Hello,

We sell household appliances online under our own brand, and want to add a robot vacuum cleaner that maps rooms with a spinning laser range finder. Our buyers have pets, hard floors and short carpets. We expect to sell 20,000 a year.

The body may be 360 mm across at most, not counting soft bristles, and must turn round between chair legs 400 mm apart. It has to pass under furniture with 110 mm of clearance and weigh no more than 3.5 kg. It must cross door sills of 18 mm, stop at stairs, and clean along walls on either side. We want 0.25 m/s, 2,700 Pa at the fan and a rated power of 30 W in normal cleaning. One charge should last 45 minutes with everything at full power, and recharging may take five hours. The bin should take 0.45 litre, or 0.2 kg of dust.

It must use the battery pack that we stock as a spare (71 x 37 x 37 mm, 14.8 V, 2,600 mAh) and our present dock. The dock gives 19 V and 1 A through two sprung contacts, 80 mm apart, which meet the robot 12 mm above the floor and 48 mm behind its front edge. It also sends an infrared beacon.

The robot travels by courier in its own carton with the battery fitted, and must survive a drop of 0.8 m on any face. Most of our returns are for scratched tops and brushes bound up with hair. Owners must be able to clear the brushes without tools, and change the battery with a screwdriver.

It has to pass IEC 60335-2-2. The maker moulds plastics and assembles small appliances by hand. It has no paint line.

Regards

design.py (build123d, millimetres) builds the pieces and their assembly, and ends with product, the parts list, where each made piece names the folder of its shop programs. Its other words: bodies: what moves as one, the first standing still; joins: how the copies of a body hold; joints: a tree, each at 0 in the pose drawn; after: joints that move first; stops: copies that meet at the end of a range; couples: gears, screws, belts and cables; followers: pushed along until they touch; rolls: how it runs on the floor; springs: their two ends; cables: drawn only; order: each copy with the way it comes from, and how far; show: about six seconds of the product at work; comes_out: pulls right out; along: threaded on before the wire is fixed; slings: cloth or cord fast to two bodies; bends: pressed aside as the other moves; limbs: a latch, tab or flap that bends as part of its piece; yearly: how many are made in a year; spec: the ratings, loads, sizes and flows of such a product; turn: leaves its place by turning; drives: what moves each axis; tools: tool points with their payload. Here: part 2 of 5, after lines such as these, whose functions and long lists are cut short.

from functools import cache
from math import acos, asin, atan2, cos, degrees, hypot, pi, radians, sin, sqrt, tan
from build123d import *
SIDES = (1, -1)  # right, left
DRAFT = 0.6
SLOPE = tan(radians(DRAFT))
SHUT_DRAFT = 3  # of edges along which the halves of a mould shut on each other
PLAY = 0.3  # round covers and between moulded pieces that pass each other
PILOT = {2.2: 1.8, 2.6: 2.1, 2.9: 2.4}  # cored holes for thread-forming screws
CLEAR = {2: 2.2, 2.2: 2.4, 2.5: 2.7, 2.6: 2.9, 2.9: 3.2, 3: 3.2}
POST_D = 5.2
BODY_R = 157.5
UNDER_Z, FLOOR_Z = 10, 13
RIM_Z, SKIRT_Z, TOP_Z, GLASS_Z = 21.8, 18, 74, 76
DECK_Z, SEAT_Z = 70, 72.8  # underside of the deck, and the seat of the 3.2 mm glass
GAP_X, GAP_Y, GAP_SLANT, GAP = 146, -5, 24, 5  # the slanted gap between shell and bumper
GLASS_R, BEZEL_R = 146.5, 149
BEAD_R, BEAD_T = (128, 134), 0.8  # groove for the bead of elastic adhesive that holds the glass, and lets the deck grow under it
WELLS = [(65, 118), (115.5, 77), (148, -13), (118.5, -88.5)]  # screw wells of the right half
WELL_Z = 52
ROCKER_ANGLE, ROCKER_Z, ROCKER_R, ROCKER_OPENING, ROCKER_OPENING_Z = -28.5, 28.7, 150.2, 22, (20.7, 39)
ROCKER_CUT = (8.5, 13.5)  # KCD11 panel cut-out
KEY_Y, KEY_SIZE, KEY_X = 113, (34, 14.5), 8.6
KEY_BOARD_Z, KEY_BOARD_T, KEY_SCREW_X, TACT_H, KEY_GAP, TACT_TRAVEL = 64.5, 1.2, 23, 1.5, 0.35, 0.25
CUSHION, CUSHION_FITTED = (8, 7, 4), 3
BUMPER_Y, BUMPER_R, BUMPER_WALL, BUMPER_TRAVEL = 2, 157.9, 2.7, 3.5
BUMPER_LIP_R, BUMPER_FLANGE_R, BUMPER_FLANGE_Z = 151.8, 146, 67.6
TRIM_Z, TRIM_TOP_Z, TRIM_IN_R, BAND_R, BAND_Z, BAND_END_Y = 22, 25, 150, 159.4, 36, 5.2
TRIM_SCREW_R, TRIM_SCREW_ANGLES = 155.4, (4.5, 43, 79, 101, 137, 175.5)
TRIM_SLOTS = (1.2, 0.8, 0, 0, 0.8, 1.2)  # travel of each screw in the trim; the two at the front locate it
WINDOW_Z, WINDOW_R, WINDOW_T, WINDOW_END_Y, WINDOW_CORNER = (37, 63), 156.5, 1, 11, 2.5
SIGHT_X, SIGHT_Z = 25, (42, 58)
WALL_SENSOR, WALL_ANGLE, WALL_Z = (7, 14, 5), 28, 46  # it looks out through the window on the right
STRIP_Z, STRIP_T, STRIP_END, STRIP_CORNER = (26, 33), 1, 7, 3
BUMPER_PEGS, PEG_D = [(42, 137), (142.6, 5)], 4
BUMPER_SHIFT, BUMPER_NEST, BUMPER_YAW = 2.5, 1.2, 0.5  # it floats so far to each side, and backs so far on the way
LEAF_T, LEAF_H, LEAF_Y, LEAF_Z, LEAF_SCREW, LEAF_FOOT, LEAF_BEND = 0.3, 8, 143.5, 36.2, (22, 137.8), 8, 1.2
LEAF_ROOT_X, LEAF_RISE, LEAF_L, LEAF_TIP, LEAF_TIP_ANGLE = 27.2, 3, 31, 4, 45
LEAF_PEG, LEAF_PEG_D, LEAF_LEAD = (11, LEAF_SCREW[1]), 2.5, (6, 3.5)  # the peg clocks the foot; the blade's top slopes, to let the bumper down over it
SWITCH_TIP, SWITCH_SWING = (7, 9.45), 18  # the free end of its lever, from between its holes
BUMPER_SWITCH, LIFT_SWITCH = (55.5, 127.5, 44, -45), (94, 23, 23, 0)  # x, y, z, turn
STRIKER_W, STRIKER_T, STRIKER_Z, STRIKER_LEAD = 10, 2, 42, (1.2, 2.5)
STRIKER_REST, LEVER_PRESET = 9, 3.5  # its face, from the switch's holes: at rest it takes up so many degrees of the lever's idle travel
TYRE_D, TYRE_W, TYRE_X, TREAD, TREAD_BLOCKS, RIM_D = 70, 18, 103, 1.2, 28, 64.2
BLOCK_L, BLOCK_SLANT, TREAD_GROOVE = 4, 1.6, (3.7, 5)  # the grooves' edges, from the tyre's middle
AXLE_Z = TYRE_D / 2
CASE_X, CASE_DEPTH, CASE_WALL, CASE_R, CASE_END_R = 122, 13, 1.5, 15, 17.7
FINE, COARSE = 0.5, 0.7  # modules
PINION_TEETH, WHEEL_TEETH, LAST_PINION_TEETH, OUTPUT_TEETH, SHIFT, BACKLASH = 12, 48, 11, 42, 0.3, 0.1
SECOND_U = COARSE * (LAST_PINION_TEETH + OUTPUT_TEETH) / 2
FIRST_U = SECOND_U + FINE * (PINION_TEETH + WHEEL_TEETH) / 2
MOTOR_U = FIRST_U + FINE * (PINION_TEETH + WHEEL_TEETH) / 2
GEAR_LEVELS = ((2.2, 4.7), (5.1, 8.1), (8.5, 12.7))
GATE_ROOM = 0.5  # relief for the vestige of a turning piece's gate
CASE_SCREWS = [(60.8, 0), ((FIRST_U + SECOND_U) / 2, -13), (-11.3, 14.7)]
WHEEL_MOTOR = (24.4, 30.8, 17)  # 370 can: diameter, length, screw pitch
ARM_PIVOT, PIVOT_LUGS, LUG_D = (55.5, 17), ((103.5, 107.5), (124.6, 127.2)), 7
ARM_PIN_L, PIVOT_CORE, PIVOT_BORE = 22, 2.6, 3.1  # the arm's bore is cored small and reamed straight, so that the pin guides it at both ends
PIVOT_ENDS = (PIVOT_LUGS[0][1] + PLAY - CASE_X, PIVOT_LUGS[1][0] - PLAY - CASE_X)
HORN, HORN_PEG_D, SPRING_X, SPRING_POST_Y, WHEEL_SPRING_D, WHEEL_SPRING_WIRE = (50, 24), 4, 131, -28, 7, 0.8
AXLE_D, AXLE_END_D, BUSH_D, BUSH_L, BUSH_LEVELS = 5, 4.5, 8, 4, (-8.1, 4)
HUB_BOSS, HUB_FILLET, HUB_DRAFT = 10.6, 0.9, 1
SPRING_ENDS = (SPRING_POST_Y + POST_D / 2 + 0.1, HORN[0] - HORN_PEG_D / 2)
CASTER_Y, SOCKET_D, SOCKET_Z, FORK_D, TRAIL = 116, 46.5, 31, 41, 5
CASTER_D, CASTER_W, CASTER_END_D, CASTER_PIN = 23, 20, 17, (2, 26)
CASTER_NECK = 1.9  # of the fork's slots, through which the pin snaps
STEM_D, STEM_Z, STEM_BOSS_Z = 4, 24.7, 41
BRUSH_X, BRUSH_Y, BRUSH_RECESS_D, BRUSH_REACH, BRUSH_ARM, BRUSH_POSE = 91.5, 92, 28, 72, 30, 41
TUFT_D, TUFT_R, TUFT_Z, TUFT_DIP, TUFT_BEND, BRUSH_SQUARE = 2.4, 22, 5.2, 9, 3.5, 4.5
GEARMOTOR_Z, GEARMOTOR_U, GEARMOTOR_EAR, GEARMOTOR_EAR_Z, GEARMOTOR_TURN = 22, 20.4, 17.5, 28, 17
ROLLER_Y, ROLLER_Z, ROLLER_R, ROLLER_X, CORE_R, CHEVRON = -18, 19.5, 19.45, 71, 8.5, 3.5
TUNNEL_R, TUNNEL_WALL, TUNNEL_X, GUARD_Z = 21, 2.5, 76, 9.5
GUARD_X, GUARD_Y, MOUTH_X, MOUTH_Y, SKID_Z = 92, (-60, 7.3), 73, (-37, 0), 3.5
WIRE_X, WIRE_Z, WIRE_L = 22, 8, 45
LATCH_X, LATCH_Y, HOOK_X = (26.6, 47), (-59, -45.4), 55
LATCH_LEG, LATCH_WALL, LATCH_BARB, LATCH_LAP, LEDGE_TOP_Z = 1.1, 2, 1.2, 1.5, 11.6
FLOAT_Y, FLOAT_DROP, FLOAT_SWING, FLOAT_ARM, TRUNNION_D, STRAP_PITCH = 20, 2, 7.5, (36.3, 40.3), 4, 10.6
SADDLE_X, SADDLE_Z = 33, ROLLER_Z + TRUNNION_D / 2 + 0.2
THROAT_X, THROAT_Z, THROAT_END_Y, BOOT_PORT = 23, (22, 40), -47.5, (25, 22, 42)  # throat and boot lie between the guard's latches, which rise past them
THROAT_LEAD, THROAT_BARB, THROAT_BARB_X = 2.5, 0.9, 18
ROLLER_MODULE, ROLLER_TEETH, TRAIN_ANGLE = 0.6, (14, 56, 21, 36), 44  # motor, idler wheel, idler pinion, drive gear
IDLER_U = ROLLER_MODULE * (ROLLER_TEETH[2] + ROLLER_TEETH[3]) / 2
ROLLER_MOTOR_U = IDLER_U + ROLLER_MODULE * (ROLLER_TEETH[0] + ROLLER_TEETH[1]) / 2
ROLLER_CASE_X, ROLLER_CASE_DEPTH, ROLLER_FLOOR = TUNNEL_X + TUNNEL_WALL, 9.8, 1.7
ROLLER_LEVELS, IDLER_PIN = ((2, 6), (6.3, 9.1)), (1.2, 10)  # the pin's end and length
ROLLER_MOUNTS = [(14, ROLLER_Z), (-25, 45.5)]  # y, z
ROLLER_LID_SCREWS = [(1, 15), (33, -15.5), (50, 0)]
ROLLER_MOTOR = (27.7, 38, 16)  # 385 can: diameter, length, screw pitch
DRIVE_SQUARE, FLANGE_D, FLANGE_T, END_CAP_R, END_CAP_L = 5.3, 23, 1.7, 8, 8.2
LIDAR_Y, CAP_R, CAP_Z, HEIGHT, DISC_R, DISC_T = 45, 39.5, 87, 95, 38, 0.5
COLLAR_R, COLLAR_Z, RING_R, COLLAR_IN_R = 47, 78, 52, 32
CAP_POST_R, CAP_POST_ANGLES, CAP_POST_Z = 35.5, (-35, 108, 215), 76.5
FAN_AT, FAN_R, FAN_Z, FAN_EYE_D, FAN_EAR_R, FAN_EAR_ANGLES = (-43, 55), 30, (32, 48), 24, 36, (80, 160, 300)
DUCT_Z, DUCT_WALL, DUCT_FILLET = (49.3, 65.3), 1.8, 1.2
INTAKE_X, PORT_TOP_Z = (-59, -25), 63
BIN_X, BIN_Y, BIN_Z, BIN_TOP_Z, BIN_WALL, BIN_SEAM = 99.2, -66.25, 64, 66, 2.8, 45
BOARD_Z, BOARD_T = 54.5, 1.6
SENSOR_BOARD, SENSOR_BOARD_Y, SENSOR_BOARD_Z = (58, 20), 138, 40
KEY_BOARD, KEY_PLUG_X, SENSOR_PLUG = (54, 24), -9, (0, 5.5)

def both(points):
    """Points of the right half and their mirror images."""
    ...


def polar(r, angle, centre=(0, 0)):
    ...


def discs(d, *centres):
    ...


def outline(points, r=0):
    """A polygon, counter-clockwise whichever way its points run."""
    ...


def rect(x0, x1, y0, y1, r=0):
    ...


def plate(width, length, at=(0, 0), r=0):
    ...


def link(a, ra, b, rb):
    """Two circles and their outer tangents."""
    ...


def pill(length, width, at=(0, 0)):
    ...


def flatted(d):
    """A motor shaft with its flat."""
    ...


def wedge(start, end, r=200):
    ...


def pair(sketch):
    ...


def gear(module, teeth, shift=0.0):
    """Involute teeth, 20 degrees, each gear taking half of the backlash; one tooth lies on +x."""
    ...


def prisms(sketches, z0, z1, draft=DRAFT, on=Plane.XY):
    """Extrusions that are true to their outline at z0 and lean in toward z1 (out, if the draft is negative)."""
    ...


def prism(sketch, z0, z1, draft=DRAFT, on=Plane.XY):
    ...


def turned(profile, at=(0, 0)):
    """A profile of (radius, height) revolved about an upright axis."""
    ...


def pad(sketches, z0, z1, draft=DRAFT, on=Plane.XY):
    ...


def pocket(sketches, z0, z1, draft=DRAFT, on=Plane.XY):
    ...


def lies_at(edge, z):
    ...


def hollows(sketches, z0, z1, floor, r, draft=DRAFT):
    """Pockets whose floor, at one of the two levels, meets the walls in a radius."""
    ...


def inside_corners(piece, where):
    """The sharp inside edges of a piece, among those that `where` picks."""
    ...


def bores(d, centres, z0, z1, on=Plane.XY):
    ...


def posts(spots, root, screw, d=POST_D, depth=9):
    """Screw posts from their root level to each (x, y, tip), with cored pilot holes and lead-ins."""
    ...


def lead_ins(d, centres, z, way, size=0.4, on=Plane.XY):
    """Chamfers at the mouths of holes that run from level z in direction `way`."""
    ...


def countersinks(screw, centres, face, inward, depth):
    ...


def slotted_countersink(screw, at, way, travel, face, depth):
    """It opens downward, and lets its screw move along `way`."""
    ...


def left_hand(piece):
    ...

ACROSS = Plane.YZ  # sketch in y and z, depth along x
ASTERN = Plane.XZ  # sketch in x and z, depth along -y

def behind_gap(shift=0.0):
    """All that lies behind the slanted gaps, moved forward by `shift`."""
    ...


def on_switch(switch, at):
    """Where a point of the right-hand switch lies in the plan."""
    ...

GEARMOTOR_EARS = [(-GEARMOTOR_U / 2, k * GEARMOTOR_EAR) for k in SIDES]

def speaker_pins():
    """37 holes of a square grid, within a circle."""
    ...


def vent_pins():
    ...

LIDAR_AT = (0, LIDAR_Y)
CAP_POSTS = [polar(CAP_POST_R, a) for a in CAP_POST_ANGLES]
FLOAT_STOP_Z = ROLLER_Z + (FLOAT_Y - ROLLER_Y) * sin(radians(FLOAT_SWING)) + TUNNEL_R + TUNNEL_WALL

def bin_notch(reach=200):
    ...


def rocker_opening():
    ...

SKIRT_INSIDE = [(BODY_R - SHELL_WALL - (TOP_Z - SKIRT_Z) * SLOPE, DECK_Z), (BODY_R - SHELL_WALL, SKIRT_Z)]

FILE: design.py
@cache
def make_upper_shell():
    lean = (TOP_Z - SKIRT_Z) * SLOPE
    with BuildPart() as shell:
        # deck with the bezel round the glass; rim and skirt at the rear
        add(turned([(0, DECK_Z), (BEZEL_R, DECK_Z), (BEZEL_R - 0.1, GLASS_Z - 0.9), (BEZEL_R - 0.7, GLASS_Z - 0.3), (GLASS_R + 1, GLASS_Z - 0.3), (GLASS_R + 1, SEAT_Z), (0, SEAT_Z)]))
        add(turned([(BEZEL_R - 1, DECK_Z), *SKIRT_INSIDE, (BODY_R, SKIRT_Z), (BODY_R - lean, TOP_Z - 1.2),
                    (BODY_R - lean - 1.2, TOP_Z - 0.3), (152, TOP_Z), (152, TOP_Z - 2), (BEZEL_R - 1, TOP_Z - 2)]) & prism(behind_gap(), SKIRT_Z, GLASS_Z))
        pocket(discs(2 * BEAD_R[1]) - discs(2 * BEAD_R[0]), SEAT_Z, SEAT_Z - BEAD_T)
        add([bin_notch(), rocker_opening()], mode=Mode.SUBTRACT)
        add(speaker_pins() + vent_pins(), mode=Mode.SUBTRACT)
        # turret collar, with a seat for each post of the guard
        add(turned([(0, DECK_Z), (RING_R, DECK_Z), (RING_R, SEAT_Z), (RING_R - 0.1, GLASS_Z), (COLLAR_R, GLASS_Z), (COLLAR_R, COLLAR_Z - 0.5), (COLLAR_R - 0.5, COLLAR_Z), (0, COLLAR_Z)], LIDAR_AT))
        add(turned([(0, DECK_Z), (RING_R - 2, DECK_Z), (RING_R - 2.1, TOP_Z), (COLLAR_R - 2, TOP_Z), (COLLAR_R - 2, GLASS_Z), (COLLAR_IN_R, GLASS_Z), (COLLAR_IN_R, COLLAR_Z), (0, COLLAR_Z)], LIDAR_AT), mode=Mode.SUBTRACT)
        seats = [Pos(*LIDAR_AT) * Rot(0, 0, a) for a in CAP_POST_ANGLES]
        pad([at * (rect(COLLAR_IN_R - 2, COLLAR_R - 1, -5.5, 5.5) - discs(2 * COLLAR_IN_R)) for at in seats], GLASS_Z, CAP_POST_Z - 2, 0)
        pocket([at * rect(COLLAR_IN_R - 1, COLLAR_R - 3.5, -3.7, 3.7, 1.5) for at in seats], COLLAR_Z, CAP_POST_Z, 0)
        bores(CLEAR[2.2], [(x, y + LIDAR_Y) for x, y in CAP_POSTS], DECK_Z, COLLAR_Z)
        pocket(pill(KEY_SIZE[0] + 0.25, KEY_SIZE[1] + 0.25, (0, KEY_Y)), DECK_Z, TOP_Z, 0)
        # underneath
        pocket(pair(plate(TYRE_W + 2, 24, (TYRE_X + TYRE_W / 2, 0), 2)), DECK_Z, TYRE_D + 1.3, 0)  # room for the tyres
        posts([(*at, WELL_Z) for at in both(WELLS)], DECK_Z + 1, 2.9, 5.8, 15)
        posts([(side * KEY_SCREW_X, KEY_Y, KEY_BOARD_Z + KEY_BOARD_T) for side in SIDES], DECK_Z + 1, 2.2, 4.6, 6)
        pad(pair(plate(3, 7, (CASE_X + 1.8, 0))), AXLE_Z + CASE_END_R, DECK_Z + 1, -DRAFT)  # upper stops of the wheel arms
        pad(plate(1.5, 10, (HOOK_X, ROLLER_Y)), FLOAT_STOP_Z, DECK_Z + 1, -DRAFT)  # upper stop of the roller housing
        pad(pair(plate(1.4, 6, (15, SENSOR_BOARD_Y + BOARD_T / 2))), SENSOR_BOARD_Z + SENSOR_BOARD[1] + 0.1, DECK_Z + 1, -DRAFT)
        pad(Rot(0, 0, ROCKER_ANGLE) * plate(1.3, ROCKER_CUT[0] - 1, (ROCKER_R - 1.3, 0)), ROCKER_Z + ROCKER_CUT[1] / 2 + 0.1, DECK_Z + 1, -DRAFT)  # closes the rocker's cut-out
        pad(plate(1.4, 12, (INTAKE_X[0] + 2, FAN_AT[1] - 6)), DUCT_Z[1] + DUCT_WALL, DECK_Z + 1, -DRAFT)  # holds the duct down on the fan's seal
        pad([plate(1.3, 52, (x, -94)) for x in (-75, -25, 25, 75)], BIN_TOP_Z + PLAY, DECK_Z + 1, -DRAFT)  # runners that hold the bin's lid down on its seal
    return shell.part


def make_top_glass():
    with BuildPart() as glass:
        add(turned([(0, SEAT_Z), (GLASS_R, SEAT_Z), (GLASS_R, GLASS_Z - 0.5), (GLASS_R - 0.5, GLASS_Z), (0, GLASS_Z)]))
        bores(2 * RING_R + 2, [LIDAR_AT], SEAT_Z, GLASS_Z)
        pocket(pill(KEY_SIZE[0] + 2, KEY_SIZE[1] + 2, (0, KEY_Y)), SEAT_Z, GLASS_Z, 0)
    return glass.part


def make_key_pad():
    """One rocking pill with two dished keys; a foam cushion holds its flange against the deck, clear of the switches."""
    top, foot, keys = GLASS_Z + 0.3, KEY_BOARD_Z + KEY_BOARD_T + TACT_H + KEY_GAP, both([(KEY_X, 0)])
    with BuildPart() as keypad:
        pad(pill(*KEY_SIZE), DECK_Z, top)
        pad(pill(KEY_SIZE[0] + 3.4, KEY_SIZE[1] + 3.4), DECK_Z - 1.2, DECK_Z, 0)
        hollows(pill(KEY_SIZE[0] - 3, KEY_SIZE[1] - 3), DECK_Z - 1.2, top - 2, top - 2, 0.8)
        pad(discs(3, *keys), foot, top - 1.5, -DRAFT)
        pocket(plate(9, 7, (KEY_PLUG_X, -8)), DECK_Z - 1.2, DECK_Z, 0)  # clears the board's socket
        pad(plate(7, 1.1) + plate(1.1, 6), KEY_BOARD_Z + KEY_BOARD_T + CUSHION_FITTED, top - 1.5, -DRAFT)
        with Locations(*[(x, y, top + 35.5) for x, y in keys]):
            Sphere(36, rotation=(90, 0, 0), mode=Mode.SUBTRACT)
    return keypad.part


def make_key_cushion():
    return flat_piece(plate(*CUSHION[:2], r=1), CUSHION[2])


def make_turret_guard():
    with BuildPart() as guard:
        add(turned([(0, HEIGHT - 2.5), (CAP_R - 2.1, HEIGHT - 2.5), (CAP_R - 2, CAP_Z), (CAP_R, CAP_Z), (CAP_R - 0.1, HEIGHT - 0.5), (CAP_R - 0.6, HEIGHT),
                    (DISC_R + 0.15, HEIGHT), (DISC_R + 0.15, HEIGHT - DISC_T), (0, HEIGHT - DISC_T)]))
        fillet(inside_corners(guard, lambda e: lies_at(e, HEIGHT - 2.5)), 1)
        posts([(*at, CAP_POST_Z) for at in CAP_POSTS], HEIGHT - 2, 2.2, 4.4, 10)
    return guard.part


def make_turret_disc():
    with BuildPart() as disc:
        pad(discs(2 * DISC_R), 0, DISC_T, 0)
    return disc.part


# ---------------------------------------------------------------- bumper
TRIM_SCREWS = [polar(TRIM_SCREW_R, a) for a in TRIM_SCREW_ANGLES]
WINDOW_END = degrees(asin((WINDOW_END_Y + 0.3) / WINDOW_R))


def ahead_of_gap():
    return rect(-170, 170, -30, 170) - behind_gap(GAP - BUMPER_Y)


def crown_room():
    """All that lies ahead of the bumper's ends, from its flange up."""
    return prism(ahead_of_gap(), BUMPER_FLANGE_Z, GLASS_Z, SHUT_DRAFT)


def sight():
    return rect(-SIGHT_X, SIGHT_X, *SIGHT_Z, 2)


def window_recess():
    return prism(rect(WINDOW_END_Y, 200, *WINDOW_Z, WINDOW_CORNER), -200, 200, 0, ACROSS) - prism(discs(2 * WINDOW_R), 0, TOP_Z, 0)


def wall_sight():
    return prism(plate(4.5, WALL_SENSOR[1] - 3, (polar(WINDOW_R - 1, WALL_ANGLE)[1], WALL_Z), 1), 130, 150, 0, ACROSS)


def round_ends(angle, low, high, r):
    """Rounds the corners of a curved strip that runs from `angle` to its mirror image."""
    corners = Rot(0, 0, angle) * Compound(prisms(rect(-1, r, low - 1, high + 1) - rect(0, 3 * r, low, high, r), 150, 165, 0, ACROSS))
    add([corners, corners.mirror(Plane.YZ)], mode=Mode.SUBTRACT)


def peg_window(more=0.0):
    """Where a peg can be, seen from the bumper. The springs seat it in the V at the rear, which centres the bumper."""
    side = [(BUMPER_SHIFT, BUMPER_NEST), (BUMPER_SHIFT, BUMPER_TRAVEL - BUMPER_SHIFT + BUMPER_NEST), (BUMPER_NEST, BUMPER_TRAVEL)]
    with BuildSketch() as window:
        add(outline([(0, 0), *side, *((-x, y) for x, y in side[::-1])]))
        offset(amount=PEG_D / 2 + more)
    return window.sketch


BUMPER_LEAN = (TOP_Z - TRIM_TOP_Z) * SLOPE
BUMPER_INSIDE = [(BUMPER_LIP_R + 1.4, BUMPER_FLANGE_Z), (BUMPER_LIP_R + 1.5, TOP_Z - 2.5), (BUMPER_R - BUMPER_WALL - BUMPER_LEAN, TOP_Z - 2.5), (BUMPER_R - BUMPER_WALL, TRIM_TOP_Z)]
BAND_INSIDE = [(BUMPER_R + 0.1, TRIM_TOP_Z), (BUMPER_R + 0.3, BAND_Z)]

@cache
def make_bumper():
    lean, inner = BUMPER_LEAN, BUMPER_R - BUMPER_WALL
    (x, y), (back, up) = on_switch(BUMPER_SWITCH, (SWITCH_TIP[0], STRIKER_REST)), STRIKER_LEAD
    face = Pos(x, y - BUMPER_Y) * Rot(0, 0, BUMPER_SWITCH[3])
    striker = face * (rect(-STRIKER_W / 2, STRIKER_W / 2, 0, STRIKER_T) + rect(-STRIKER_W / 2, STRIKER_T - STRIKER_W / 2, 0, 20))
    foot = face * prism(outline([(back, STRIKER_Z), (-back, STRIKER_Z + 2 * up), (-back, STRIKER_Z)]), -STRIKER_W / 2 - 1, STRIKER_W / 2 + 1, 0, ACROSS)
    cheeks = [Rot(0, 0, WALL_ANGLE) * plate(4, 1.2, (inner - 1, k * (WALL_SENSOR[0] / 2 + 1))) for k in SIDES]
    with BuildPart() as bumper:
        add(turned([(BUMPER_R, TRIM_TOP_Z), (BUMPER_R - lean, TOP_Z - 1.2), (BUMPER_R - lean - 1.2, TOP_Z - 0.3), (BUMPER_LIP_R, TOP_Z),
                    (BUMPER_LIP_R - 0.05, DECK_Z - PLAY), (BUMPER_FLANGE_R, DECK_Z - PLAY), (BUMPER_FLANGE_R, BUMPER_FLANGE_Z), *BUMPER_INSIDE])
            & crown_room().fuse(prism(ahead_of_gap(), BUMPER_FLANGE_Z, TRIM_TOP_Z)))
        fillet(inside_corners(bumper, lambda e: lies_at(e, DECK_Z - PLAY)), 0.5)
        within = turned([(0, TRIM_TOP_Z), (0, BUMPER_FLANGE_Z + 1), (BUMPER_LIP_R + 0.7, BUMPER_FLANGE_Z + 1), (BUMPER_LIP_R + 0.7, TOP_Z - 2), (inner + 0.5, TOP_Z - 2), (inner + 0.5, TRIM_TOP_Z)])
        add([rib & within for rib in prisms(discs(4.4, *TRIM_SCREWS), TRIM_TOP_Z, TOP_Z - 2, -DRAFT)])
        # the strikers stand at 45 degrees: a hit from ahead works both switches, one from a side only its own
        add([rib & within for rib in prisms(pair(striker), STRIKER_Z, TOP_Z - 2, -DRAFT) + prisms(cheeks, WALL_Z - WALL_SENSOR[1] / 2, TOP_Z - 2, -DRAFT)])
        fillet(inside_corners(bumper, lambda e: abs((e @ 1 - e @ 0).Z) > 20 and hypot(abs((e @ 0.5).X) - x, (e @ 0.5).Y - y) < 1.5 * STRIKER_W), STRIKER_T / 2)
        add([foot, foot.mirror(Plane.YZ)], mode=Mode.SUBTRACT)  # lead-ins over the switches' levers
        add([prism(side & discs(2 * BUMPER_R), TRIM_TOP_Z, TRIM_TOP_Z + 3, 0) & turned([(inner - 1, TRIM_TOP_Z), (inner + 1, TRIM_TOP_Z), (inner - 1, TRIM_TOP_Z + 4)])
             for side in pair(wedge(62, 74))], mode=Mode.SUBTRACT)  # lead-ins over the springs
        pocket(discs(PILOT[2.2], *TRIM_SCREWS), TRIM_TOP_Z, TRIM_TOP_Z + 12)
        add([window_recess(), wall_sight()], mode=Mode.SUBTRACT)
        pocket(sight(), -165, -140, 0, ASTERN)
    return bumper.part


def make_bumper_window():
    with BuildPart() as window:
        pad((discs(2 * (WINDOW_R + WINDOW_T)) - discs(2 * WINDOW_R)) & wedge(WINDOW_END, 180 - WINDOW_END), WINDOW_Z[0] + 0.2, WINDOW_Z[1] - 0.2, 0)
        round_ends(WINDOW_END, WINDOW_Z[0] + 0.2, WINDOW_Z[1] - 0.2, WINDOW_CORNER)
    return window.part


def band_room():
    """All that lies ahead of the band's ends."""
    return prism(rect(-250, 250, BAND_END_Y, 250), TRIM_Z, BAND_Z, SHUT_DRAFT)


def make_bumper_trim():
    """The bumper's bottom edge and band. Its tongues ride on the chassis rim, and their windows round the pegs end its float every way."""
    pegs = [(x, y - BUMPER_Y) for x, y in BUMPER_PEGS]
    (fx, fy), (ex, ey) = pegs
    with BuildPart() as trim:
        add(turned([*BAND_INSIDE, (BAND_R - 0.4, BAND_Z), (BAND_R + 0.1, BAND_Z - 0.8), (BAND_R - 0.1, TRIM_Z + 1), (BUMPER_R + 0.5, TRIM_Z), (BUMPER_R + 0.1, TRIM_Z)]) & band_room())
        pad((discs(2 * BUMPER_R + 0.2) - discs(2 * TRIM_IN_R)) & ahead_of_gap(), TRIM_Z, TRIM_TOP_Z, 0)
        front = Pos(fx, fy) * peg_window(2.2) + (rect(fx - 5, fx + 16, fy + 1.5, 152) & discs(2 * TRIM_IN_R + 4))
        pad(pair(front) + pair(rect(ex - 2.6, 152, ey - 4.5, ey + 10.5)), TRIM_Z, TRIM_TOP_Z, 0)
        pocket([rect(-17, 17, 140, 151.5)] + pair(rect(130, 160, ey + 10.5, 65) & discs(2 * TRIM_IN_R + 6)), TRIM_Z, TRIM_TOP_Z, 0)
        pocket([Pos(*at) * peg_window() for at in both(pegs)], TRIM_Z, TRIM_TOP_Z, 0)
        for (x, y), travel in zip(TRIM_SCREWS, TRIM_SLOTS):
            if travel:  # the slots point at the front, and take up the two mouldings' unequal shrinkage
                slotted_countersink(2.2, (x, y), degrees(atan2(y - TRIM_SCREWS[2][1], x)), travel, TRIM_Z, TRIM_TOP_Z - TRIM_Z)
            else:
                countersinks(2.2, [(x, y)], TRIM_Z, 1, TRIM_TOP_Z - TRIM_Z)
    return trim.part


def make_rub_strip():
    with BuildPart() as strip:
        pad((discs(2 * (BAND_R + STRIP_T)) - discs(2 * BAND_R)) & wedge(STRIP_END, 180 - STRIP_END), *STRIP_Z, 0)
        round_ends(STRIP_END, *STRIP_Z, STRIP_CORNER)
    return strip.part


LEAF_ROOT = Pos(LEAF_ROOT_X, LEAF_Y + LEAF_T + LEAF_BEND) * Rot(0, 0, LEAF_RISE)
LEAF_KNEE = LEAF_ROOT * Pos(LEAF_L, -2 * LEAF_BEND - LEAF_T)


def leaf_foot():
    x, y = LEAF_SCREW
    foot = rect(x - LEAF_FOOT / 2, x + LEAF_FOOT / 2, y - 4, LEAF_Y - LEAF_BEND) + rect(LEAF_PEG[0] - 3, x, y - 3, y + 3)
    return foot - discs(CLEAR[2.6], LEAF_SCREW) - discs(LEAF_PEG_D + 0.2, LEAF_PEG)


@cache
def make_right_bumper_spring():
    """A foot on its screw post and peg, and a blade bent down from it whose knee bears on the bumper."""
    x0, x1, outer = LEAF_SCREW[0] - LEAF_FOOT / 2, LEAF_SCREW[0] + LEAF_FOOT / 2, LEAF_BEND + LEAF_T
    fold, top, bend = (LEAF_Y - LEAF_BEND, LEAF_Z - LEAF_BEND), LEAF_Z - LEAF_BEND - 1, discs(2 * outer) - discs(2 * LEAF_BEND)
    with BuildPart() as leaf:
        pad(leaf_foot(), LEAF_Z, LEAF_Z + LEAF_T, 0)
        pad((discs(2 * outer, fold) - discs(2 * LEAF_BEND, fold)) & rect(fold[0], 150, fold[1], 40), x0, x1, 0, ACROSS)
        pad(rect(x0, x1, LEAF_Y, LEAF_Y + LEAF_T), top, fold[1], 0)
        pad([rect(x0, LEAF_ROOT_X, LEAF_Y, LEAF_Y + LEAF_T), LEAF_ROOT * (bend & wedge(-90 - LEAF_RISE, -90)), LEAF_ROOT * rect(0, LEAF_L, -outer, -LEAF_BEND),
             LEAF_KNEE * (bend & wedge(90 - LEAF_TIP_ANGLE, 90)), LEAF_KNEE * Rot(0, 0, -LEAF_TIP_ANGLE) * rect(0, LEAF_TIP, LEAF_BEND, outer)], top - LEAF_H, top, 0)
        slope = outline([(LEAF_L - 1 - LEAF_LEAD[0], top), (LEAF_L - 1, top - LEAF_LEAD[1]), (LEAF_L + 9, top - LEAF_LEAD[1]), (LEAF_L + 9, top)])
        add(LEAF_ROOT * prism(slope, -2, 9, 0, ASTERN), mode=Mode.SUBTRACT)
    return leaf.part


def make_left_bumper_spring():
    return left_hand(make_right_bumper_spring())


# ---------------------------------------------------------------- drive wheels
CASE_PIVOT = (ARM_PIVOT[0], ARM_PIVOT[1] - AXLE_Z)
GEAR_PINS, GEAR_PIN_ENDS, GEAR_PIN_L = [(FIRST_U, 0), (SECOND_U, 0)], (0.6, 2.4), 12  # a light push fit; blind holes in case and lid shut each pin in
PIN_BOSS_D, PIN_BOSS_Z = 4.2, 3.3
LID_BORE, LID_SLOT = 2.05, 0.4  # the second gear's pin locates the lid, and the first gear's has this travel along the train


def case_outline(less=0.0):
    return discs(2 * (CASE_END_R - less)) + link((0, 0), CASE_R - less, (MOTOR_U, 0), CASE_R - less)


def horn():
    return link((MOTOR_U, 7), 7.5, HORN, 3.8)


@cache
def make_right_gear_case(reamed=True):
    motor, (inner_end, outer_end) = (MOTOR_U, 0), PIVOT_ENDS
    with BuildPart() as case:
        pad(case_outline() + discs(5.8, *CASE_SCREWS[1:]), 0, CASE_DEPTH)
        pad(horn() - case_outline(1), 0, 2.5, 0)
        hollows(case_outline(CASE_WALL + 0.15), CASE_WALL, CASE_DEPTH, CASE_WALL, CASE_WALL / 2, -DRAFT)
        posts([(*at, CASE_DEPTH) for at in CASE_SCREWS], 1, 2.2, 4.3, 10)
        pad(discs(HORN_PEG_D, HORN), CASE_DEPTH + CASE_WALL, 2, -DRAFT)
        # pivot tube and motor cradle
        pad(link(CASE_PIVOT, LUG_D / 2, (MOTOR_U + 4.5, -11.7), 2.5) - case_outline(1), 0, outer_end, 0)
        pad(discs(LUG_D, CASE_PIVOT) + (discs(WHEEL_MOTOR[0] + 4.4, motor) & rect(MOTOR_U - 4, 80, -20, 20)) + link(CASE_PIVOT, 1.5, motor, 1.5), 0, inner_end)
        pocket(discs(WHEEL_MOTOR[0] + 0.2, motor), 0, inner_end, -DRAFT)
        for end in PIVOT_ENDS:
            pocket(discs(PIVOT_CORE, CASE_PIVOT), 0, end, -DRAFT)
        if reamed:
            bores(PIVOT_BORE, [CASE_PIVOT], *PIVOT_ENDS)
        # axle boss with two bush seats, gear pins and motor face
        pad(discs(11), 0, BUSH_LEVELS[0] + 0.3)
        pad(discs(11), 1, BUSH_LEVELS[1] + BUSH_L - 0.2)
        for at, top in zip(GEAR_PINS, (PIN_BOSS_Z, GEAR_LEVELS[1][0] - 0.3)):
            pad(discs(PIN_BOSS_D, at), top, 1, -DRAFT)
        fillet(inside_corners(case, lambda e: e.geom_type == GeomType.CIRCLE and 5 < e.radius < 6 and abs(e.arc_center.X) < 1), CASE_WALL / 2)
        for level in BUSH_LEVELS:
            bores(BUSH_D - 0.08, [(0, 0)], level, level + BUSH_L)
        pocket(discs(6.4), -10, 10)
        lead_ins(BUSH_D - 0.08, [(0, 0)], BUSH_LEVELS[0] + 0.3, 1)
        lead_ins(BUSH_D - 0.08, [(0, 0)], BUSH_LEVELS[1] + BUSH_L - 0.2, -1)
        lead_ins(PIVOT_BORE, [CASE_PIVOT], outer_end, -1)
        for at, end in zip(GEAR_PINS, GEAR_PIN_ENDS):
            bores(1.98, [at], end, 6)
        bores(6.8, [motor], 0, CASE_WALL)
        bores(CLEAR[3], [(MOTOR_U, k * WHEEL_MOTOR[2] / 2) for k in SIDES], 0, CASE_WALL)
    return case.part


def make_left_gear_case(reamed=True):
    return left_hand(make_right_gear_case(reamed))


@cache
def make_right_gear_lid():
    top = CASE_DEPTH + CASE_WALL
    with BuildPart() as lid:
        pad(case_outline(0.15) + discs(5.6, *CASE_SCREWS[1:]) + horn(), CASE_DEPTH, top, 0)
        pad(discs(4.4, GEAR_PINS[0]), GEAR_LEVELS[1][1] + 0.4, CASE_DEPTH, -DRAFT)
        pad(discs(4.4, GEAR_PINS[1]), top, top + 0.7, 0)
        pad(discs(3.4, (MOTOR_U, 0)), 6.9, CASE_DEPTH, -DRAFT)  # keeps the pinion on its shaft
        for seat, end in zip((pill(LID_BORE + LID_SLOT, LID_BORE, GEAR_PINS[0]), discs(LID_BORE, GEAR_PINS[1])), GEAR_PIN_ENDS):
            pocket(seat, 0, end + GEAR_PIN_L + 0.1, 0)
        pocket(discs(12.4) - discs(6.4), CASE_DEPTH, CASE_DEPTH + GATE_ROOM, 30)  # over the output gear's hub
        bores(HORN_PEG_D + 0.2, [HORN], CASE_DEPTH, top)
        countersinks(2.2, CASE_SCREWS, top, -1, CASE_WALL)
    return lid.part


def make_left_gear_lid():
    return left_hand(make_right_gear_lid())


def make_wheel_pinion():
    with BuildPart() as pinion:
        pad(gear(FINE, PINION_TEETH, SHIFT), GEAR_LEVELS[0][0] - 0.4, GEAR_LEVELS[0][1] + 1.3, 0)
        pocket(flatted(1.98), 0, 10, 0)
    return pinion.part


def cluster_gear(module, wheel_teeth, wheel, pinion_module, pinion_teeth, pinion_end, shift):
    """A wheel and the next stage's pinion in one, running on a 2 mm pin."""
    way = 1 if pinion_end > wheel[1] else -1
    back, face = wheel[::way]
    with BuildPart() as cluster:
        pad(gear(module, wheel_teeth, -shift), *wheel, 0)
        pocket(discs(module * (wheel_teeth - 3) - 3.2) - discs(7), back, back + way, 0)
        pad(gear(pinion_module, pinion_teeth, shift), face, pinion_end, 0)
        bores(PIN_BOSS_D + 0.6, [(0, 0)], 0, PIN_BOSS_Z + 0.2)  # room for the pin's boss
        bores(2.1, [(0, 0)], -1, 15)
    return cluster.part


def make_first_gear():
    return cluster_gear(FINE, WHEEL_TEETH, GEAR_LEVELS[0], FINE, PINION_TEETH, GEAR_LEVELS[1][1] + 0.2, SHIFT)


def make_second_gear():
    low, high = GEAR_LEVELS[1]
    with BuildPart() as cluster:
        pad(gear(FINE, WHEEL_TEETH, -SHIFT), low, high, 0)
        pad(gear(COARSE, LAST_PINION_TEETH, SHIFT), high, GEAR_LEVELS[2][1] + 0.1, 0)
        pad(discs(5.6), low, low - 0.2, 10)
        bores(2.1, [(0, 0)], -1, 15)
    return cluster.part


def make_output_gear():
    low, high = GEAR_LEVELS[2]
    with BuildPart() as wheel:
        pad(gear(COARSE, OUTPUT_TEETH, -SHIFT), low, high, 0)
        web = discs(COARSE * (OUTPUT_TEETH - 3) - 4) - discs(11)
        pocket(web, low, low + 1.1, 0)
        pocket(web, high, high - 1.1, 0)
        pad(discs(8), low, low - 0.3, 0)
        bores(AXLE_D - 0.05, [(0, 0)], 0, high)
        bores(7.8, [(0, 0)], high - 1, high)
    return wheel.part


AXLE_TIP, AXLE_STEP, AXLE_HEAD = TYRE_X + 1.7 - CASE_X, TYRE_X + HUB_BOSS - CASE_X, GEAR_LEVELS[2][1] - 1
AXLE_PROFILE = [(0, AXLE_TIP), (AXLE_END_D / 2 - 0.4, AXLE_TIP), (AXLE_END_D / 2, AXLE_TIP + 0.6), (AXLE_END_D / 2, AXLE_STEP), (AXLE_D / 2, AXLE_STEP + 0.5),
                (AXLE_D / 2, AXLE_HEAD), (3.75, AXLE_HEAD), (3.75, AXLE_HEAD + 1), (0, AXLE_HEAD + 1)]


def make_wheel_axle():
    """Knurled under its head for the gear, and at its tip for the hub."""
    with BuildPart() as axle:
        add(turned(AXLE_PROFILE))
    return axle.part


def make_wheel_hub():
    with BuildPart() as hub:
        pad(discs(RIM_D + 0.4), TYRE_W, 0)  # the tyre is bonded on it, and grows by less than 0.4
        pocket(discs(RIM_D - 4), TYRE_W, 2.8, HUB_DRAFT)
        pad(discs(9), HUB_BOSS, 2, -HUB_DRAFT)
        pad(discs(16.6) - discs(13), 2, TYRE_W - 2, HUB_DRAFT)  # lip over the bearing boss, against hair
        pad([Rot(0, 0, a) * rect(7.5, RIM_D / 2 - 1, -0.9, 0.9) for a in range(0, 360, 60)], 2, 12)
        fillet(inside_corners(hub, lambda e: (e @ 0).Z < 11 or (e @ 1).Z < 11), HUB_FILLET)
        bores(AXLE_END_D - 0.06, [(0, 0)], 1.5, HUB_BOSS)
        pocket(discs(50) - discs(47), 0, 0.4, 0)
    return hub.part


def make_tyre():
    """Three rows of blocks in a W; the gaps between them run straight across, so that a sill's edge hooks in."""
    half, (inner, outer), tip = TYRE_W / 2, TREAD_GROOVE, BLOCK_SLANT / 2
    rows = [[(tip, -half), (-tip, -outer)], [(-tip, -inner), (tip, 0), (-tip, inner)], [(-tip, outer), (tip, half)]]
    outlines = [outline([(y - BLOCK_L / 2, z) for y, z in row] + [(y + BLOCK_L / 2, z) for y, z in row[::-1]]) for row in rows]
    with BuildPart() as tyre:
        pad(discs(TYRE_D - 2 * TREAD), -half, half, 0)
        crown = turned([(0, -half), (TYRE_D / 2 - 0.6, -half), (TYRE_D / 2, 1.2 - half), (TYRE_D / 2, half - 1.2), (TYRE_D / 2 - 0.6, half), (0, half)])
        blocks = [block & crown for block in prisms(outlines, RIM_D / 2, TYRE_D, 0, ACROSS)]
        with PolarLocations(0, TREAD_BLOCKS):
            add(blocks)
        bores(RIM_D, [(0, 0)], -half, half)
    return tyre.part


def coil_spring(outer, wire, length):
    with BuildPart() as spring:
        pad(discs(outer) - discs(outer - 2 * wire), 0, length, 0)
    return spring.part


def make_wheel_spring():
    return coil_spring(WHEEL_SPRING_D, WHEEL_SPRING_WIRE, SPRING_ENDS[1] - SPRING_ENDS[0])


# ---------------------------------------------------------------- caster
CASTER_AXLE = (-TRAIL, CASTER_D / 2)
STEM_GROOVE = (STEM_BOSS_Z + 0.1, STEM_BOSS_Z + 0.75)
STEM_PROFILE = [(0, STEM_Z - 1), (3.2, STEM_Z - 1), (3.2, STEM_Z), (STEM_D / 2, STEM_Z), (STEM_D / 2, STEM_BOSS_Z + 1.9), (STEM_D / 2 - 0.4, STEM_BOSS_Z + 2.4), (0, STEM_BOSS_Z + 2.4)]


def make_caster_fork():
    """A bowl that slides up a sill; the roller's pin snaps into it from below, and pulls out for cleaning."""
    r, rim, (pin_d, pin_l) = FORK_D / 2, 24, CASTER_PIN
    with BuildPart() as fork:
        with BuildSketch(Plane.XZ):
            with BuildLine():
                Polyline((r - 0.15, 15.4), (r, rim), (0, rim), (0, 6.5), (8.5, 6.5))
                ThreePointArc((8.5, 6.5), (14.8, 10.5), (r - 0.15, 15.4))
            make_face()
        revolve(axis=Axis.Z)
        slot = lambda more: plate(CASTER_W + 1.4 + 2 * more, CASTER_D + 2 + 2 * more, (0, -TRAIL), 6 + more)
        hollow = turned([(0, 9.5), (9.8, 9.5), (14, 12.4), (r - 2, 16.4), (r - 1.8, rim), (0, rim)])
        hollow = hollow.fillet(2, [e for e in hollow.edges().filter_by(GeomType.CIRCLE) if not lies_at(e, rim)])
        add(hollow.cut(prism(slot(1.6), 6, rim + 1), prism(plate(pin_l + 10, 6, (0, -TRAIL)), 6, 14.5)), mode=Mode.SUBTRACT)
        pad(slot(1.4), rim - 1, STEM_Z + 2)
        pad(discs(8), STEM_Z + 1, SOCKET_Z - 0.1)
        fillet(inside_corners(fork, lambda e: lies_at(e, STEM_Z + 2)), 1)
        hollows(slot(0), 6, STEM_Z, STEM_Z, 1)
        bores(STEM_D - 0.08, [(0, 0)], STEM_Z, SOCKET_Z)
        seat = discs(pin_d + 0.04, CASTER_AXLE) + outline([(k * y - TRAIL, z) for k in SIDES for y, z in ((CASTER_NECK / 2, CASTER_AXLE[1]), (CASTER_NECK / 2, CASTER_AXLE[1] - 1), (2, 6))[::k]])
        pocket(seat, -pin_l / 2 - 0.2, pin_l / 2 + 0.2, 0, ACROSS)
    return fork.part


def make_caster_roller():
    half = CASTER_W / 2
    with BuildPart() as roller:
        with BuildSketch(Plane.XZ):
            with BuildLine():
                Polyline((CASTER_END_D / 2, half), (1.19, half), (1.08, 0), (1.19, -half), (CASTER_END_D / 2, -half))
                ThreePointArc((CASTER_END_D / 2, -half), (CASTER_D / 2, 0), (CASTER_END_D / 2, half))
            make_face()
        revolve(axis=Axis.Z)
        for k in SIDES:
            pocket(discs(CASTER_END_D - 1.8) - discs(5.4), k * half, k)
    return roller.part


def make_caster_stem():
    with BuildPart() as stem:
        add(turned(STEM_PROFILE))
        pocket(discs(6) - discs(3.2), *STEM_GROOVE, 0)  # for a DIN 6799 clip
    return stem.part


# ---------------------------------------------------------------- side brushes
BRUSH_ARMS = (0, 120, 240)
TUFT_PLACES = [Rot(0, 0, a) * Pos(TUFT_R, 0, TUFT_Z) * Rot(0, 90 + TUFT_DIP, 0) for a in BRUSH_ARMS]
BRUSH_HUB_Z, BRUSH_HUB_R = (4.6, 11.5), BRUSH_RECESS_D / 2 - 1.5
BRUSH_CREST_Z = TUFT_Z + (TUFT_R - BRUSH_HUB_R) * tan(radians(TUFT_DIP))


def tuft_root(reach):
    """A bundle of filaments whose end is melted into a knob."""
    return turned([(0, 0), (TUFT_D / 2 + 0.4, 0), (TUFT_D / 2 + 0.4, 1), (TUFT_D / 2, 1), (TUFT_D / 2, reach), (0, reach)])


def make_side_brush(tufted=True):
    """Hub and arms in hard polyurethane, moulded round the tufts' knobs."""
    low, high = BRUSH_HUB_Z
    with BuildPart() as hub:
        for end in BRUSH_HUB_Z:
            pad(discs(2 * BRUSH_HUB_R), BRUSH_CREST_Z, end, 6)
        add([at * turned([(0, -12), (2.5, -12), (2.7, 0), (2.2, BRUSH_ARM - TUFT_R), (0, BRUSH_ARM - TUFT_R)]) for at in TUFT_PLACES])
        ribs = [Rot(0, 0, a) * rect(0, BRUSH_HUB_R, -1, 1) for a in BRUSH_ARMS]
        pocket(discs(2 * BRUSH_HUB_R - 5.6) - discs(10) - ribs, high, low + 2.5, 2)
        pocket(plate(BRUSH_SQUARE, BRUSH_SQUARE), low, high, 0)
        if tufted:
            add([at * tuft_root(12) for at in TUFT_PLACES], mode=Mode.SUBTRACT)
    return hub.part


def make_bristle_tuft():
    """As it lies on the floor, which bends its tip up."""
    held = BRUSH_ARM - TUFT_R + 1
    with BuildPart() as tuft:
        with BuildSketch(Plane.XY.offset(held)):
            Circle(TUFT_D / 2)
        with BuildSketch(Plane.XY.offset(BRUSH_REACH - TUFT_R)):
            with Locations((-TUFT_BEND, 0)):
                Ellipse(0.8, 6.5)
        loft()
        add(tuft_root(held))
    return tuft.part


def make_brush_gearmotor():
    motor = (-GEARMOTOR_U, 0)
    with BuildPart() as unit:
        pad(link((0, 0), 13.5, motor, 13.5), GEARMOTOR_Z, GEARMOTOR_Z + 10, 0)
        pad(link(GEARMOTOR_EARS[0], 3.6, GEARMOTOR_EARS[1], 3.6), GEARMOTOR_EAR_Z, GEARMOTOR_EAR_Z + 2, 0)
        pad(discs(24.4, motor), GEARMOTOR_Z + 10, GEARMOTOR_Z + 27, 0)
        pad([discs(6, motor)] + [plate(2, 0.5, (-GEARMOTOR_U, k * 8)) for k in SIDES], GEARMOTOR_Z + 27, GEARMOTOR_Z + 29, 0)
        pad(discs(9.4), GEARMOTOR_Z - 6, GEARMOTOR_Z, 0)
        bores(6.6, [(0, 0)], 0, GEARMOTOR_Z + 8)
        bores(CLEAR[2.6], GEARMOTOR_EARS, GEARMOTOR_EAR_Z, GEARMOTOR_EAR_Z + 2)
    return unit.part


def make_brush_shaft():
    low, high = BRUSH_HUB_Z
    with BuildPart() as shaft:
        pad(discs(6.5), high, GEARMOTOR_Z + 7.9, 0)
        pad(plate(BRUSH_SQUARE, BRUSH_SQUARE), low, high, 0)
        pad(outline([(-2.65, low), (-1.7, low - 1.6), (1.7, low - 1.6), (2.65, low)]), -BRUSH_SQUARE / 2, BRUSH_SQUARE / 2, 0, ASTERN)
        pocket(plate(1.4, 6), 0, high - 1, 0)
    return shaft.part


# ---------------------------------------------------------------- main roller
ROLLER_AT = (ROLLER_Y, ROLLER_Z)
TRAIN = Plane.YZ.location * Pos(*ROLLER_AT, ROLLER_CASE_X) * Rot(0, 0, TRAIN_ANGLE)
ROLLER_EARS = [polar(hypot(y - ROLLER_Y, z - ROLLER_Z), degrees(atan2(z - ROLLER_Z, y - ROLLER_Y)) - TRAIN_ANGLE) for y, z in ROLLER_MOUNTS]
SCRAPER_SIZE = (2 * MOUTH_X - 1, 7, 1.5)


def tunnel_section(r, lean):
    """A half round over the roller, and legs that lean in (+) or out (-) down to the guard."""
    foot = r - lean * (ROLLER_Z - GUARD_Z) * SLOPE
    return (discs(2 * r, ROLLER_AT) & rect(-60, 30, ROLLER_Z, 60)) + outline([(ROLLER_Y - r, ROLLER_Z), (ROLLER_Y - foot, GUARD_Z), (ROLLER_Y + foot, GUARD_Z), (ROLLER_Y + r, ROLLER_Z)])


def throat(less=0.0):
    return rect(-THROAT_X + less, THROAT_X - less, THROAT_Z[0] + less, THROAT_Z[1] - less, 4 - less)


def throat_taper():
    """What is taken off the throat's end, so that the boot's cuff slides on."""
    return prism(throat(-1), -THROAT_END_Y - THROAT_LEAD, -THROAT_END_Y, 0, ASTERN) - prism(throat(), -THROAT_END_Y - THROAT_LEAD, -THROAT_END_Y, 17, ASTERN)


def both_ways(sketch, low, high):
    """An outline drafted up and down from the roller's axis."""
    return prism(sketch, ROLLER_Z, high).fuse(prism(sketch, ROLLER_Z, low))


def hook_windows():
    return pair(rect(HOOK_X - 13.15, HOOK_X - 4.85, 12, 15))


@cache
def make_roller_housing():
    outer, front, (low_y, _), (top_y, top_z) = TUNNEL_R + TUNNEL_WALL, ROLLER_Y + TUNNEL_R + 1, *ROLLER_MOUNTS
    with BuildPart() as housing:
        # the right end is flat, for the gear case; the left end has a pocket for the end cap
        add(prism(tunnel_section(outer, 1), -90, ROLLER_CASE_X, 0, ACROSS) & both_ways(rect(-ROLLER_CASE_X - 0.3, 90, -60, 30), 5, 50))
        add(prism(tunnel_section(END_CAP_R + 2.1, 1), -95, -70, 0, ACROSS) & both_ways(rect(-TUNNEL_X - END_CAP_L - 2.2, -70, -60, 30), 5, 50))
        fillet(inside_corners(housing, lambda e: (e @ 0.5).X < -TUNNEL_X), TUNNEL_WALL / 2)
        pad(throat(), -ROLLER_Y + 4, -THROAT_END_Y, on=ASTERN)
        add(throat_taper(), mode=Mode.SUBTRACT)
        barb = [(0, -0.8), (THROAT_LEAD - 0.3, THROAT_BARB), (THROAT_LEAD, THROAT_BARB), (THROAT_LEAD, -0.8)]
        for way, level in zip((-1, 1), THROAT_Z):  # two barbs keep the boot's cuff on
            pad(outline([(THROAT_END_Y + y, level + way * z) for y, z in barb]), -THROAT_BARB_X, THROAT_BARB_X, 0, ACROSS)
        ledge = LATCH_X[0] + LATCH_LEG + 0.15
        pad(pair(rect(ledge, ledge + 4, GUARD_Z + 0.1, LEDGE_TOP_Z)), -ROLLER_Y + TUNNEL_R + 1, -LATCH_Y[1] + LATCH_LAP, on=ASTERN)  # for the latches' barbs
        # pivot arms; the roller rests on the floor, and their heels catch it on the chassis when the robot is lifted
        heel = [(y, FLOOR_Z + (FLOAT_Y - y) * tan(radians(FLOAT_DROP))) for y in (front, FLOAT_Y - 8)]
        arm = outline([(front, ROLLER_Z + 7), *heel, (FLOAT_Y - 3, ROLLER_Z - 3.5), (FLOAT_Y + 2, ROLLER_Z - 3.5), (FLOAT_Y + 3.7, ROLLER_Z), (FLOAT_Y + 2, ROLLER_Z + 3.5)])
        for side in SIDES:
            add(prism(arm, side * SADDLE_X, side * 45, 0, ACROSS) & both_ways(rect(side * FLOAT_ARM[0], side * FLOAT_ARM[1], -5, 30), 5, 35))
            pad(discs(TRUNNION_D, (FLOAT_Y, ROLLER_Z)), side * (FLOAT_ARM[0] + 1), side * (SADDLE_X - POST_D / 2), 0, ACROSS)
        bosses = [discs(POST_D, ROLLER_MOUNTS[0]) + rect(front, low_y, ROLLER_Z - 1.2, ROLLER_Z + 1.2), link((top_y, top_z), POST_D / 2, (top_y, top_z - 6), POST_D / 2 + 0.1)]
        add([boss & both_ways(rect(ROLLER_CASE_X - 9, 90, -60, 30), 5, 55) for boss in prisms(bosses, 60, ROLLER_CASE_X, 0, ACROSS)])
        tunnel = (prism(tunnel_section(TUNNEL_R, -1), -80, 80, 0, ACROSS) & prism(rect(-TUNNEL_X, TUNNEL_X, -60, 30), GUARD_Z, 50)).solid()
        add(tunnel.fillet(TUNNEL_WALL / 2, [e for e in tunnel.edges() if abs((e @ 0.5).X) > 1 and not lies_at(e, GUARD_Z)]), mode=Mode.SUBTRACT)
        add(prism(tunnel_section(END_CAP_R + 0.1, -1), -95, -70, 0, ACROSS) & prism(rect(-TUNNEL_X - END_CAP_L - 0.3, -65, -60, 30), GUARD_Z, 50), mode=Mode.SUBTRACT)
        pocket(tunnel_section(11.2, -1), 70, 80, 0, ACROSS)
        pocket(throat(1.6), -THROAT_END_Y, -ROLLER_Y, on=ASTERN)
        pocket(hook_windows(), -front - 2, -front + 2, 0, ASTERN)
        pocket(discs(PILOT[2.6], *ROLLER_MOUNTS), ROLLER_CASE_X, ROLLER_CASE_X - 7.5, on=ACROSS)
    return housing.part


def roller_case_outline(less=0.0):
    idler = (IDLER_U, 0)
    return link((0, 0), 13.5 - less, idler, 19.5 - less) + link(idler, 19.5 - less, (ROLLER_MOTOR_U, 0), 15 - less)

def make_roller_gear_case():
    motor = (ROLLER_MOTOR_U, 0)
    with BuildPart() as case:
        pad(roller_case_outline() + discs(5.8, *ROLLER_LID_SCREWS[:2]), 0, ROLLER_CASE_DEPTH)
        pad([link(ear, 3.6, (ear[0], ear[1] / 2), 5) for ear in ROLLER_EARS], 0, ROLLER_FLOOR, 0)
        hollows(roller_case_outline(1.6), ROLLER_FLOOR, ROLLER_CASE_DEPTH, ROLLER_FLOOR, CASE_WALL / 2, -DRAFT)
        posts([(*at, ROLLER_CASE_DEPTH) for at in ROLLER_LID_SCREWS], 1, 2.2, 4.3, 8)
        pad(discs(22), 0, -3)
        bores(19.1, [(0, 0)], -3, 1)  # bonded seat of a 6800 bearing
        bores(17, [(0, 0)], 1, ROLLER_FLOOR)
        pad(discs(PIN_BOSS_D, (IDLER_U, 0)), PIN_BOSS_Z, 1, -DRAFT)
        bores(1.98, [(IDLER_U, 0)], IDLER_PIN[0], PIN_BOSS_Z)
        bores(10.2, [motor], 0, ROLLER_FLOOR)
        bores(CLEAR[2.5], [(ROLLER_MOTOR_U, k * ROLLER_MOTOR[2] / 2) for k in SIDES], 0, ROLLER_FLOOR)
        bores(CLEAR[2.6], ROLLER_EARS, 0, ROLLER_FLOOR)
    return case.part


def make_roller_gear_lid():
    top = ROLLER_CASE_DEPTH + CASE_WALL
    with BuildPart() as lid:
        pad(roller_case_outline(0.1) + discs(5.6, *ROLLER_LID_SCREWS[:2]), ROLLER_CASE_DEPTH, top, 0)
        pad(discs(4.4, (IDLER_U, 0)), ROLLER_LEVELS[1][1] + 0.1, top + 0.8, 0)
        bores(LID_BORE, [(IDLER_U, 0)], 0, sum(IDLER_PIN) + 0.1)
        countersinks(2.2, ROLLER_LID_SCREWS, top, -1, CASE_WALL)
    return lid.part


def make_roller_pinion():
    with BuildPart() as pinion:
        pad(gear(ROLLER_MODULE, ROLLER_TEETH[0], SHIFT), ROLLER_LEVELS[1][0] - 2, ROLLER_LEVELS[1][1] + 0.1, 0)
        pocket(flatted(2.28), 0, 12, 0)
    return pinion.part


def make_roller_idler():
    return cluster_gear(ROLLER_MODULE, ROLLER_TEETH[1], ROLLER_LEVELS[1], ROLLER_MODULE, ROLLER_TEETH[2], ROLLER_FLOOR + 0.15, SHIFT)


def make_roller_drive_gear():
    low, high = ROLLER_LEVELS[0]
    with BuildPart() as wheel:
        pad(gear(ROLLER_MODULE, ROLLER_TEETH[3], -SHIFT), low, high, 0)
        pocket(discs(16), high, high - 1.5, 0)
        pad(discs(12.4), 1, low, 0)
        pad(discs(10.04), -4, 1, 0)
        pocket(plate(DRIVE_SQUARE + 0.3, DRIVE_SQUARE + 0.3), -4, low + 0.7)
    return wheel.part


def chevron(width, reach=ROLLER_X - 1):
    """The V along the roller that blades and bristles follow. Its ends lead, and sweep the dirt in toward the throat."""
    line = [(-reach, CHEVRON), (0, -CHEVRON), (reach, CHEVRON)]
    return outline([(x, y - width / 2) for x, y in line] + [(x, y + width / 2) for x, y in line[::-1]])


BLADE_FOOT, BLADE_RIB, CORE_BORE = 7.9, 9.7, 13.6
BRISTLE_ANGLES, STRIP_W, LAND_W, LAND_H = (60, 120, 240, 300), 2.8, 1.2, 0.9
LAND_Y = (STRIP_W + LAND_W) / 2 + 0.05


def bristle_lands():
    """Three raised lands along one side of the core, between which two bristle strips are keyed."""
    skin = prism(discs(2 * (CORE_R + LAND_H)) - discs(2 * CORE_R - 1), 1 - ROLLER_X, ROLLER_X - 1, 0, ACROSS)
    lands = ((BRISTLE_ANGLES[0], LAND_Y, LAND_W), (90, 0, 4.6), (BRISTLE_ANGLES[1], -LAND_Y, LAND_W))
    return [skin & (Rot(angle, 0, 0) * prism(Pos(0, y) * chevron(width), 0, 12, 0)) for angle, y, width in lands]


def make_roller_core():
    with BuildPart() as core:
        pad(discs(2 * CORE_R), -ROLLER_X, ROLLER_X, 0, ACROSS)
        pad(discs(FLANGE_D), ROLLER_X, ROLLER_X + FLANGE_T, 0, ACROSS)
        pad(plate(DRIVE_SQUARE, DRIVE_SQUARE), ROLLER_X + FLANGE_T, ROLLER_CASE_X - 2, 0, ACROSS)
        pad(plate(DRIVE_SQUARE, DRIVE_SQUARE), ROLLER_CASE_X - 2, ROLLER_CASE_X, 12, ACROSS)  # tapered, so that the roller tilts out
        for on in (Plane.XY, Plane.XY.rotated((180, 0, 0))):
            add(prism(chevron(4.2, ROLLER_X), BLADE_RIB, 5, -DRAFT, on) & prism(plate(2 * ROLLER_X, 30), -12, 12, 0))
            pocket(chevron(1.55, ROLLER_X - 0.9), BLADE_FOOT, BLADE_RIB, 0, on)
        add([Rot(a, 0, 0) * land for land in bristle_lands() for a in (0, 180)])
        pocket(discs(CORE_BORE), -ROLLER_X, ROLLER_X, on=ACROSS)
    return core.part


def make_roller_plug():
    """Closes the core's open end and carries the end cap's bearing; drawn outward from the core."""
    with BuildPart() as plug:
        pad(discs(FLANGE_D), 0, FLANGE_T, 0)
        pad(discs(CORE_BORE - 0.06), 0, -6)
        pad(discs(6.8), FLANGE_T, TUNNEL_X - ROLLER_X + 0.3, 2)
        pad(discs(4.92), FLANGE_T, TUNNEL_X - ROLLER_X + 5.3, 0)
        pocket(discs(CORE_BORE - 3.6), -6, 0)
        pocket(discs(2.6), 0, 8)
    return plug.part


def make_roller_blade():
    with BuildPart() as blade:
        pad(chevron(1.5), BLADE_FOOT, sqrt(ROLLER_R ** 2 - (CHEVRON + 0.75) ** 2), 0)
        pocket(pair(plate(3, 20, (WIRE_X, 0))), BLADE_RIB, ROLLER_R, 0)
    return blade.part


def make_bristle_row():
    reach = ROLLER_X - 1
    with BuildPart() as row:
        add(prism(discs(2 * CORE_R + 1.6) - discs(2 * CORE_R), -reach, reach, 0, ACROSS) & prism(chevron(STRIP_W), 0, 12, 0))
        tuft = turned([(0, CORE_R + 0.3), (0.9, CORE_R + 0.3), (1.7, ROLLER_R - 0.1), (0, ROLLER_R - 0.1)])
        spots = [x for x in (WIRE_X + 5 * k for k in range(-4, 10)) if x != WIRE_X]
        add([Pos(side * x, 0, 0) * Rot(degrees(asin(CHEVRON * (1 - 2 * x / reach) / (CORE_R + 0.5))), 0, 0) * tuft for x in spots for side in SIDES])
    return row.part


def make_end_cap():
    with BuildPart() as cap:
        pad(discs(2 * END_CAP_R) + rect(-END_CAP_R, END_CAP_R, GUARD_Z - ROLLER_Z, 0), 0, END_CAP_L)
        bores(11.1, [(0, 0)], 0, 5.3)  # bonded seat of a 685 bearing
        pocket(discs(9), 5.3, END_CAP_L - 1.6, 3)
        pocket(discs(11.1), 2.4, 0, -2)  # lead-in
        pocket(rect(-6.4, 6.4, -8.6, -7), 0, END_CAP_L - 2)
    return cap.part


def wire_grooves():
    return prisms(pair(plate(1.04, WIRE_L + 0.2, (WIRE_X, ROLLER_Y))), WIRE_Z - 0.5, GUARD_Z + 1, 0)


def make_roller_guard():
    rear, front = GUARD_Y
    under, (ledge, lip) = GUARD_Z - 2, MOUTH_Y
    with BuildPart() as guard:
        pad(rect(-GUARD_X, GUARD_X, rear, front, 1.5), under, GUARD_Z, 0)
        pocket(outline([(lip + 1.5, under), (front, under), (front, under + 1.4)]), -GUARD_X, GUARD_X, 0, ACROSS)
        pocket([plate(2 * GUARD_X, 0.5, (0, LATCH_Y[1] + 1.5))] + pair(rect(MOUTH_X + 0.5, MOUTH_X + 1, rear, LATCH_Y[1] + 1.25)), under, under + 0.3, 0)  # seams
        for side in SIDES:
            skid = outline([(front - 0.5, under + 1.4), (-8, SKID_Z), (-40, SKID_Z), (-43, under), (-43, under + 1.4)])
            add(prism(skid, side * 70, side * 95, 0, ACROSS) & prism(rect(side * (MOUTH_X - 1), side * GUARD_X, -50, 10), under + 1.4, 0))
            hollow = outline([(front - 2, GUARD_Z), (-8.3, SKID_Z + 1.9), (-39, SKID_Z + 1.9), (-42, GUARD_Z)])
            add(prism(hollow, side * 70, side * 95, 0, ACROSS) & prism(rect(side * (MOUTH_X + 1.5), side * (GUARD_X - 1.6), -50, 10), GUARD_Z, 0), mode=Mode.SUBTRACT)
        pad(plate(6, 1.6, (-TUNNEL_X - END_CAP_L / 2, ROLLER_Y)), GUARD_Z, SKID_Z + 1, -DRAFT)  # holds the end cap up
        pad(rect(-MOUTH_X - 0.5, MOUTH_X + 0.5, ledge - 1.8, ledge + 1), under, under - 3)  # backs the scraper
        pad(pair(plate(4, 4, (WIRE_X, ledge - 3))), under, under - 1.2, 0)
        for x in (WIRE_X, -WIRE_X):
            pad(outline([(lip, under - 1.2), (lip + 4.8, under - 1.2), (front, under + 1.4), (lip, under + 1.4)]), x - 2, x + 2, 0, ACROSS)
        pocket(rect(-MOUTH_X, MOUTH_X, ledge, lip), GUARD_Z, 0, -DRAFT)
        pocket(pair(plate(9, 11, (84, -32.5), 1)), SKID_Z, SKID_Z + 2.5, 0)
        pocket(pair(rect(LATCH_X[0] - 2.8, LATCH_X[1] + 0.1, rear - 1, LATCH_Y[1] + 0.3)), under, GUARD_Z, 0)
        add(wire_grooves(), mode=Mode.SUBTRACT)
        # two hooks that catch in the housing's front wall, and two lugs that keep them in from the rear wall
        pad(pair(plate(8, 1.4, (HOOK_X - 9, ROLLER_Y - TUNNEL_R + 0.65))), GUARD_Z, GUARD_Z + 2.5)
        wall = ROLLER_Y + TUNNEL_R
        hook = outline([(wall - 1.6, GUARD_Z), (wall - 0.15, GUARD_Z), (wall - 0.15, 12), (wall + 0.6, 12), (wall + 0.6, 12.5), (wall - 0.5, 14.5), (wall - 1.5, 14.5)])
        add([prism(hook, side * 40, side * 55, 0, ACROSS) & prism(rect(side * (HOOK_X - 13), side * (HOOK_X - 5), -5, 10), GUARD_Z, 16) for side in SIDES])
    return guard.part
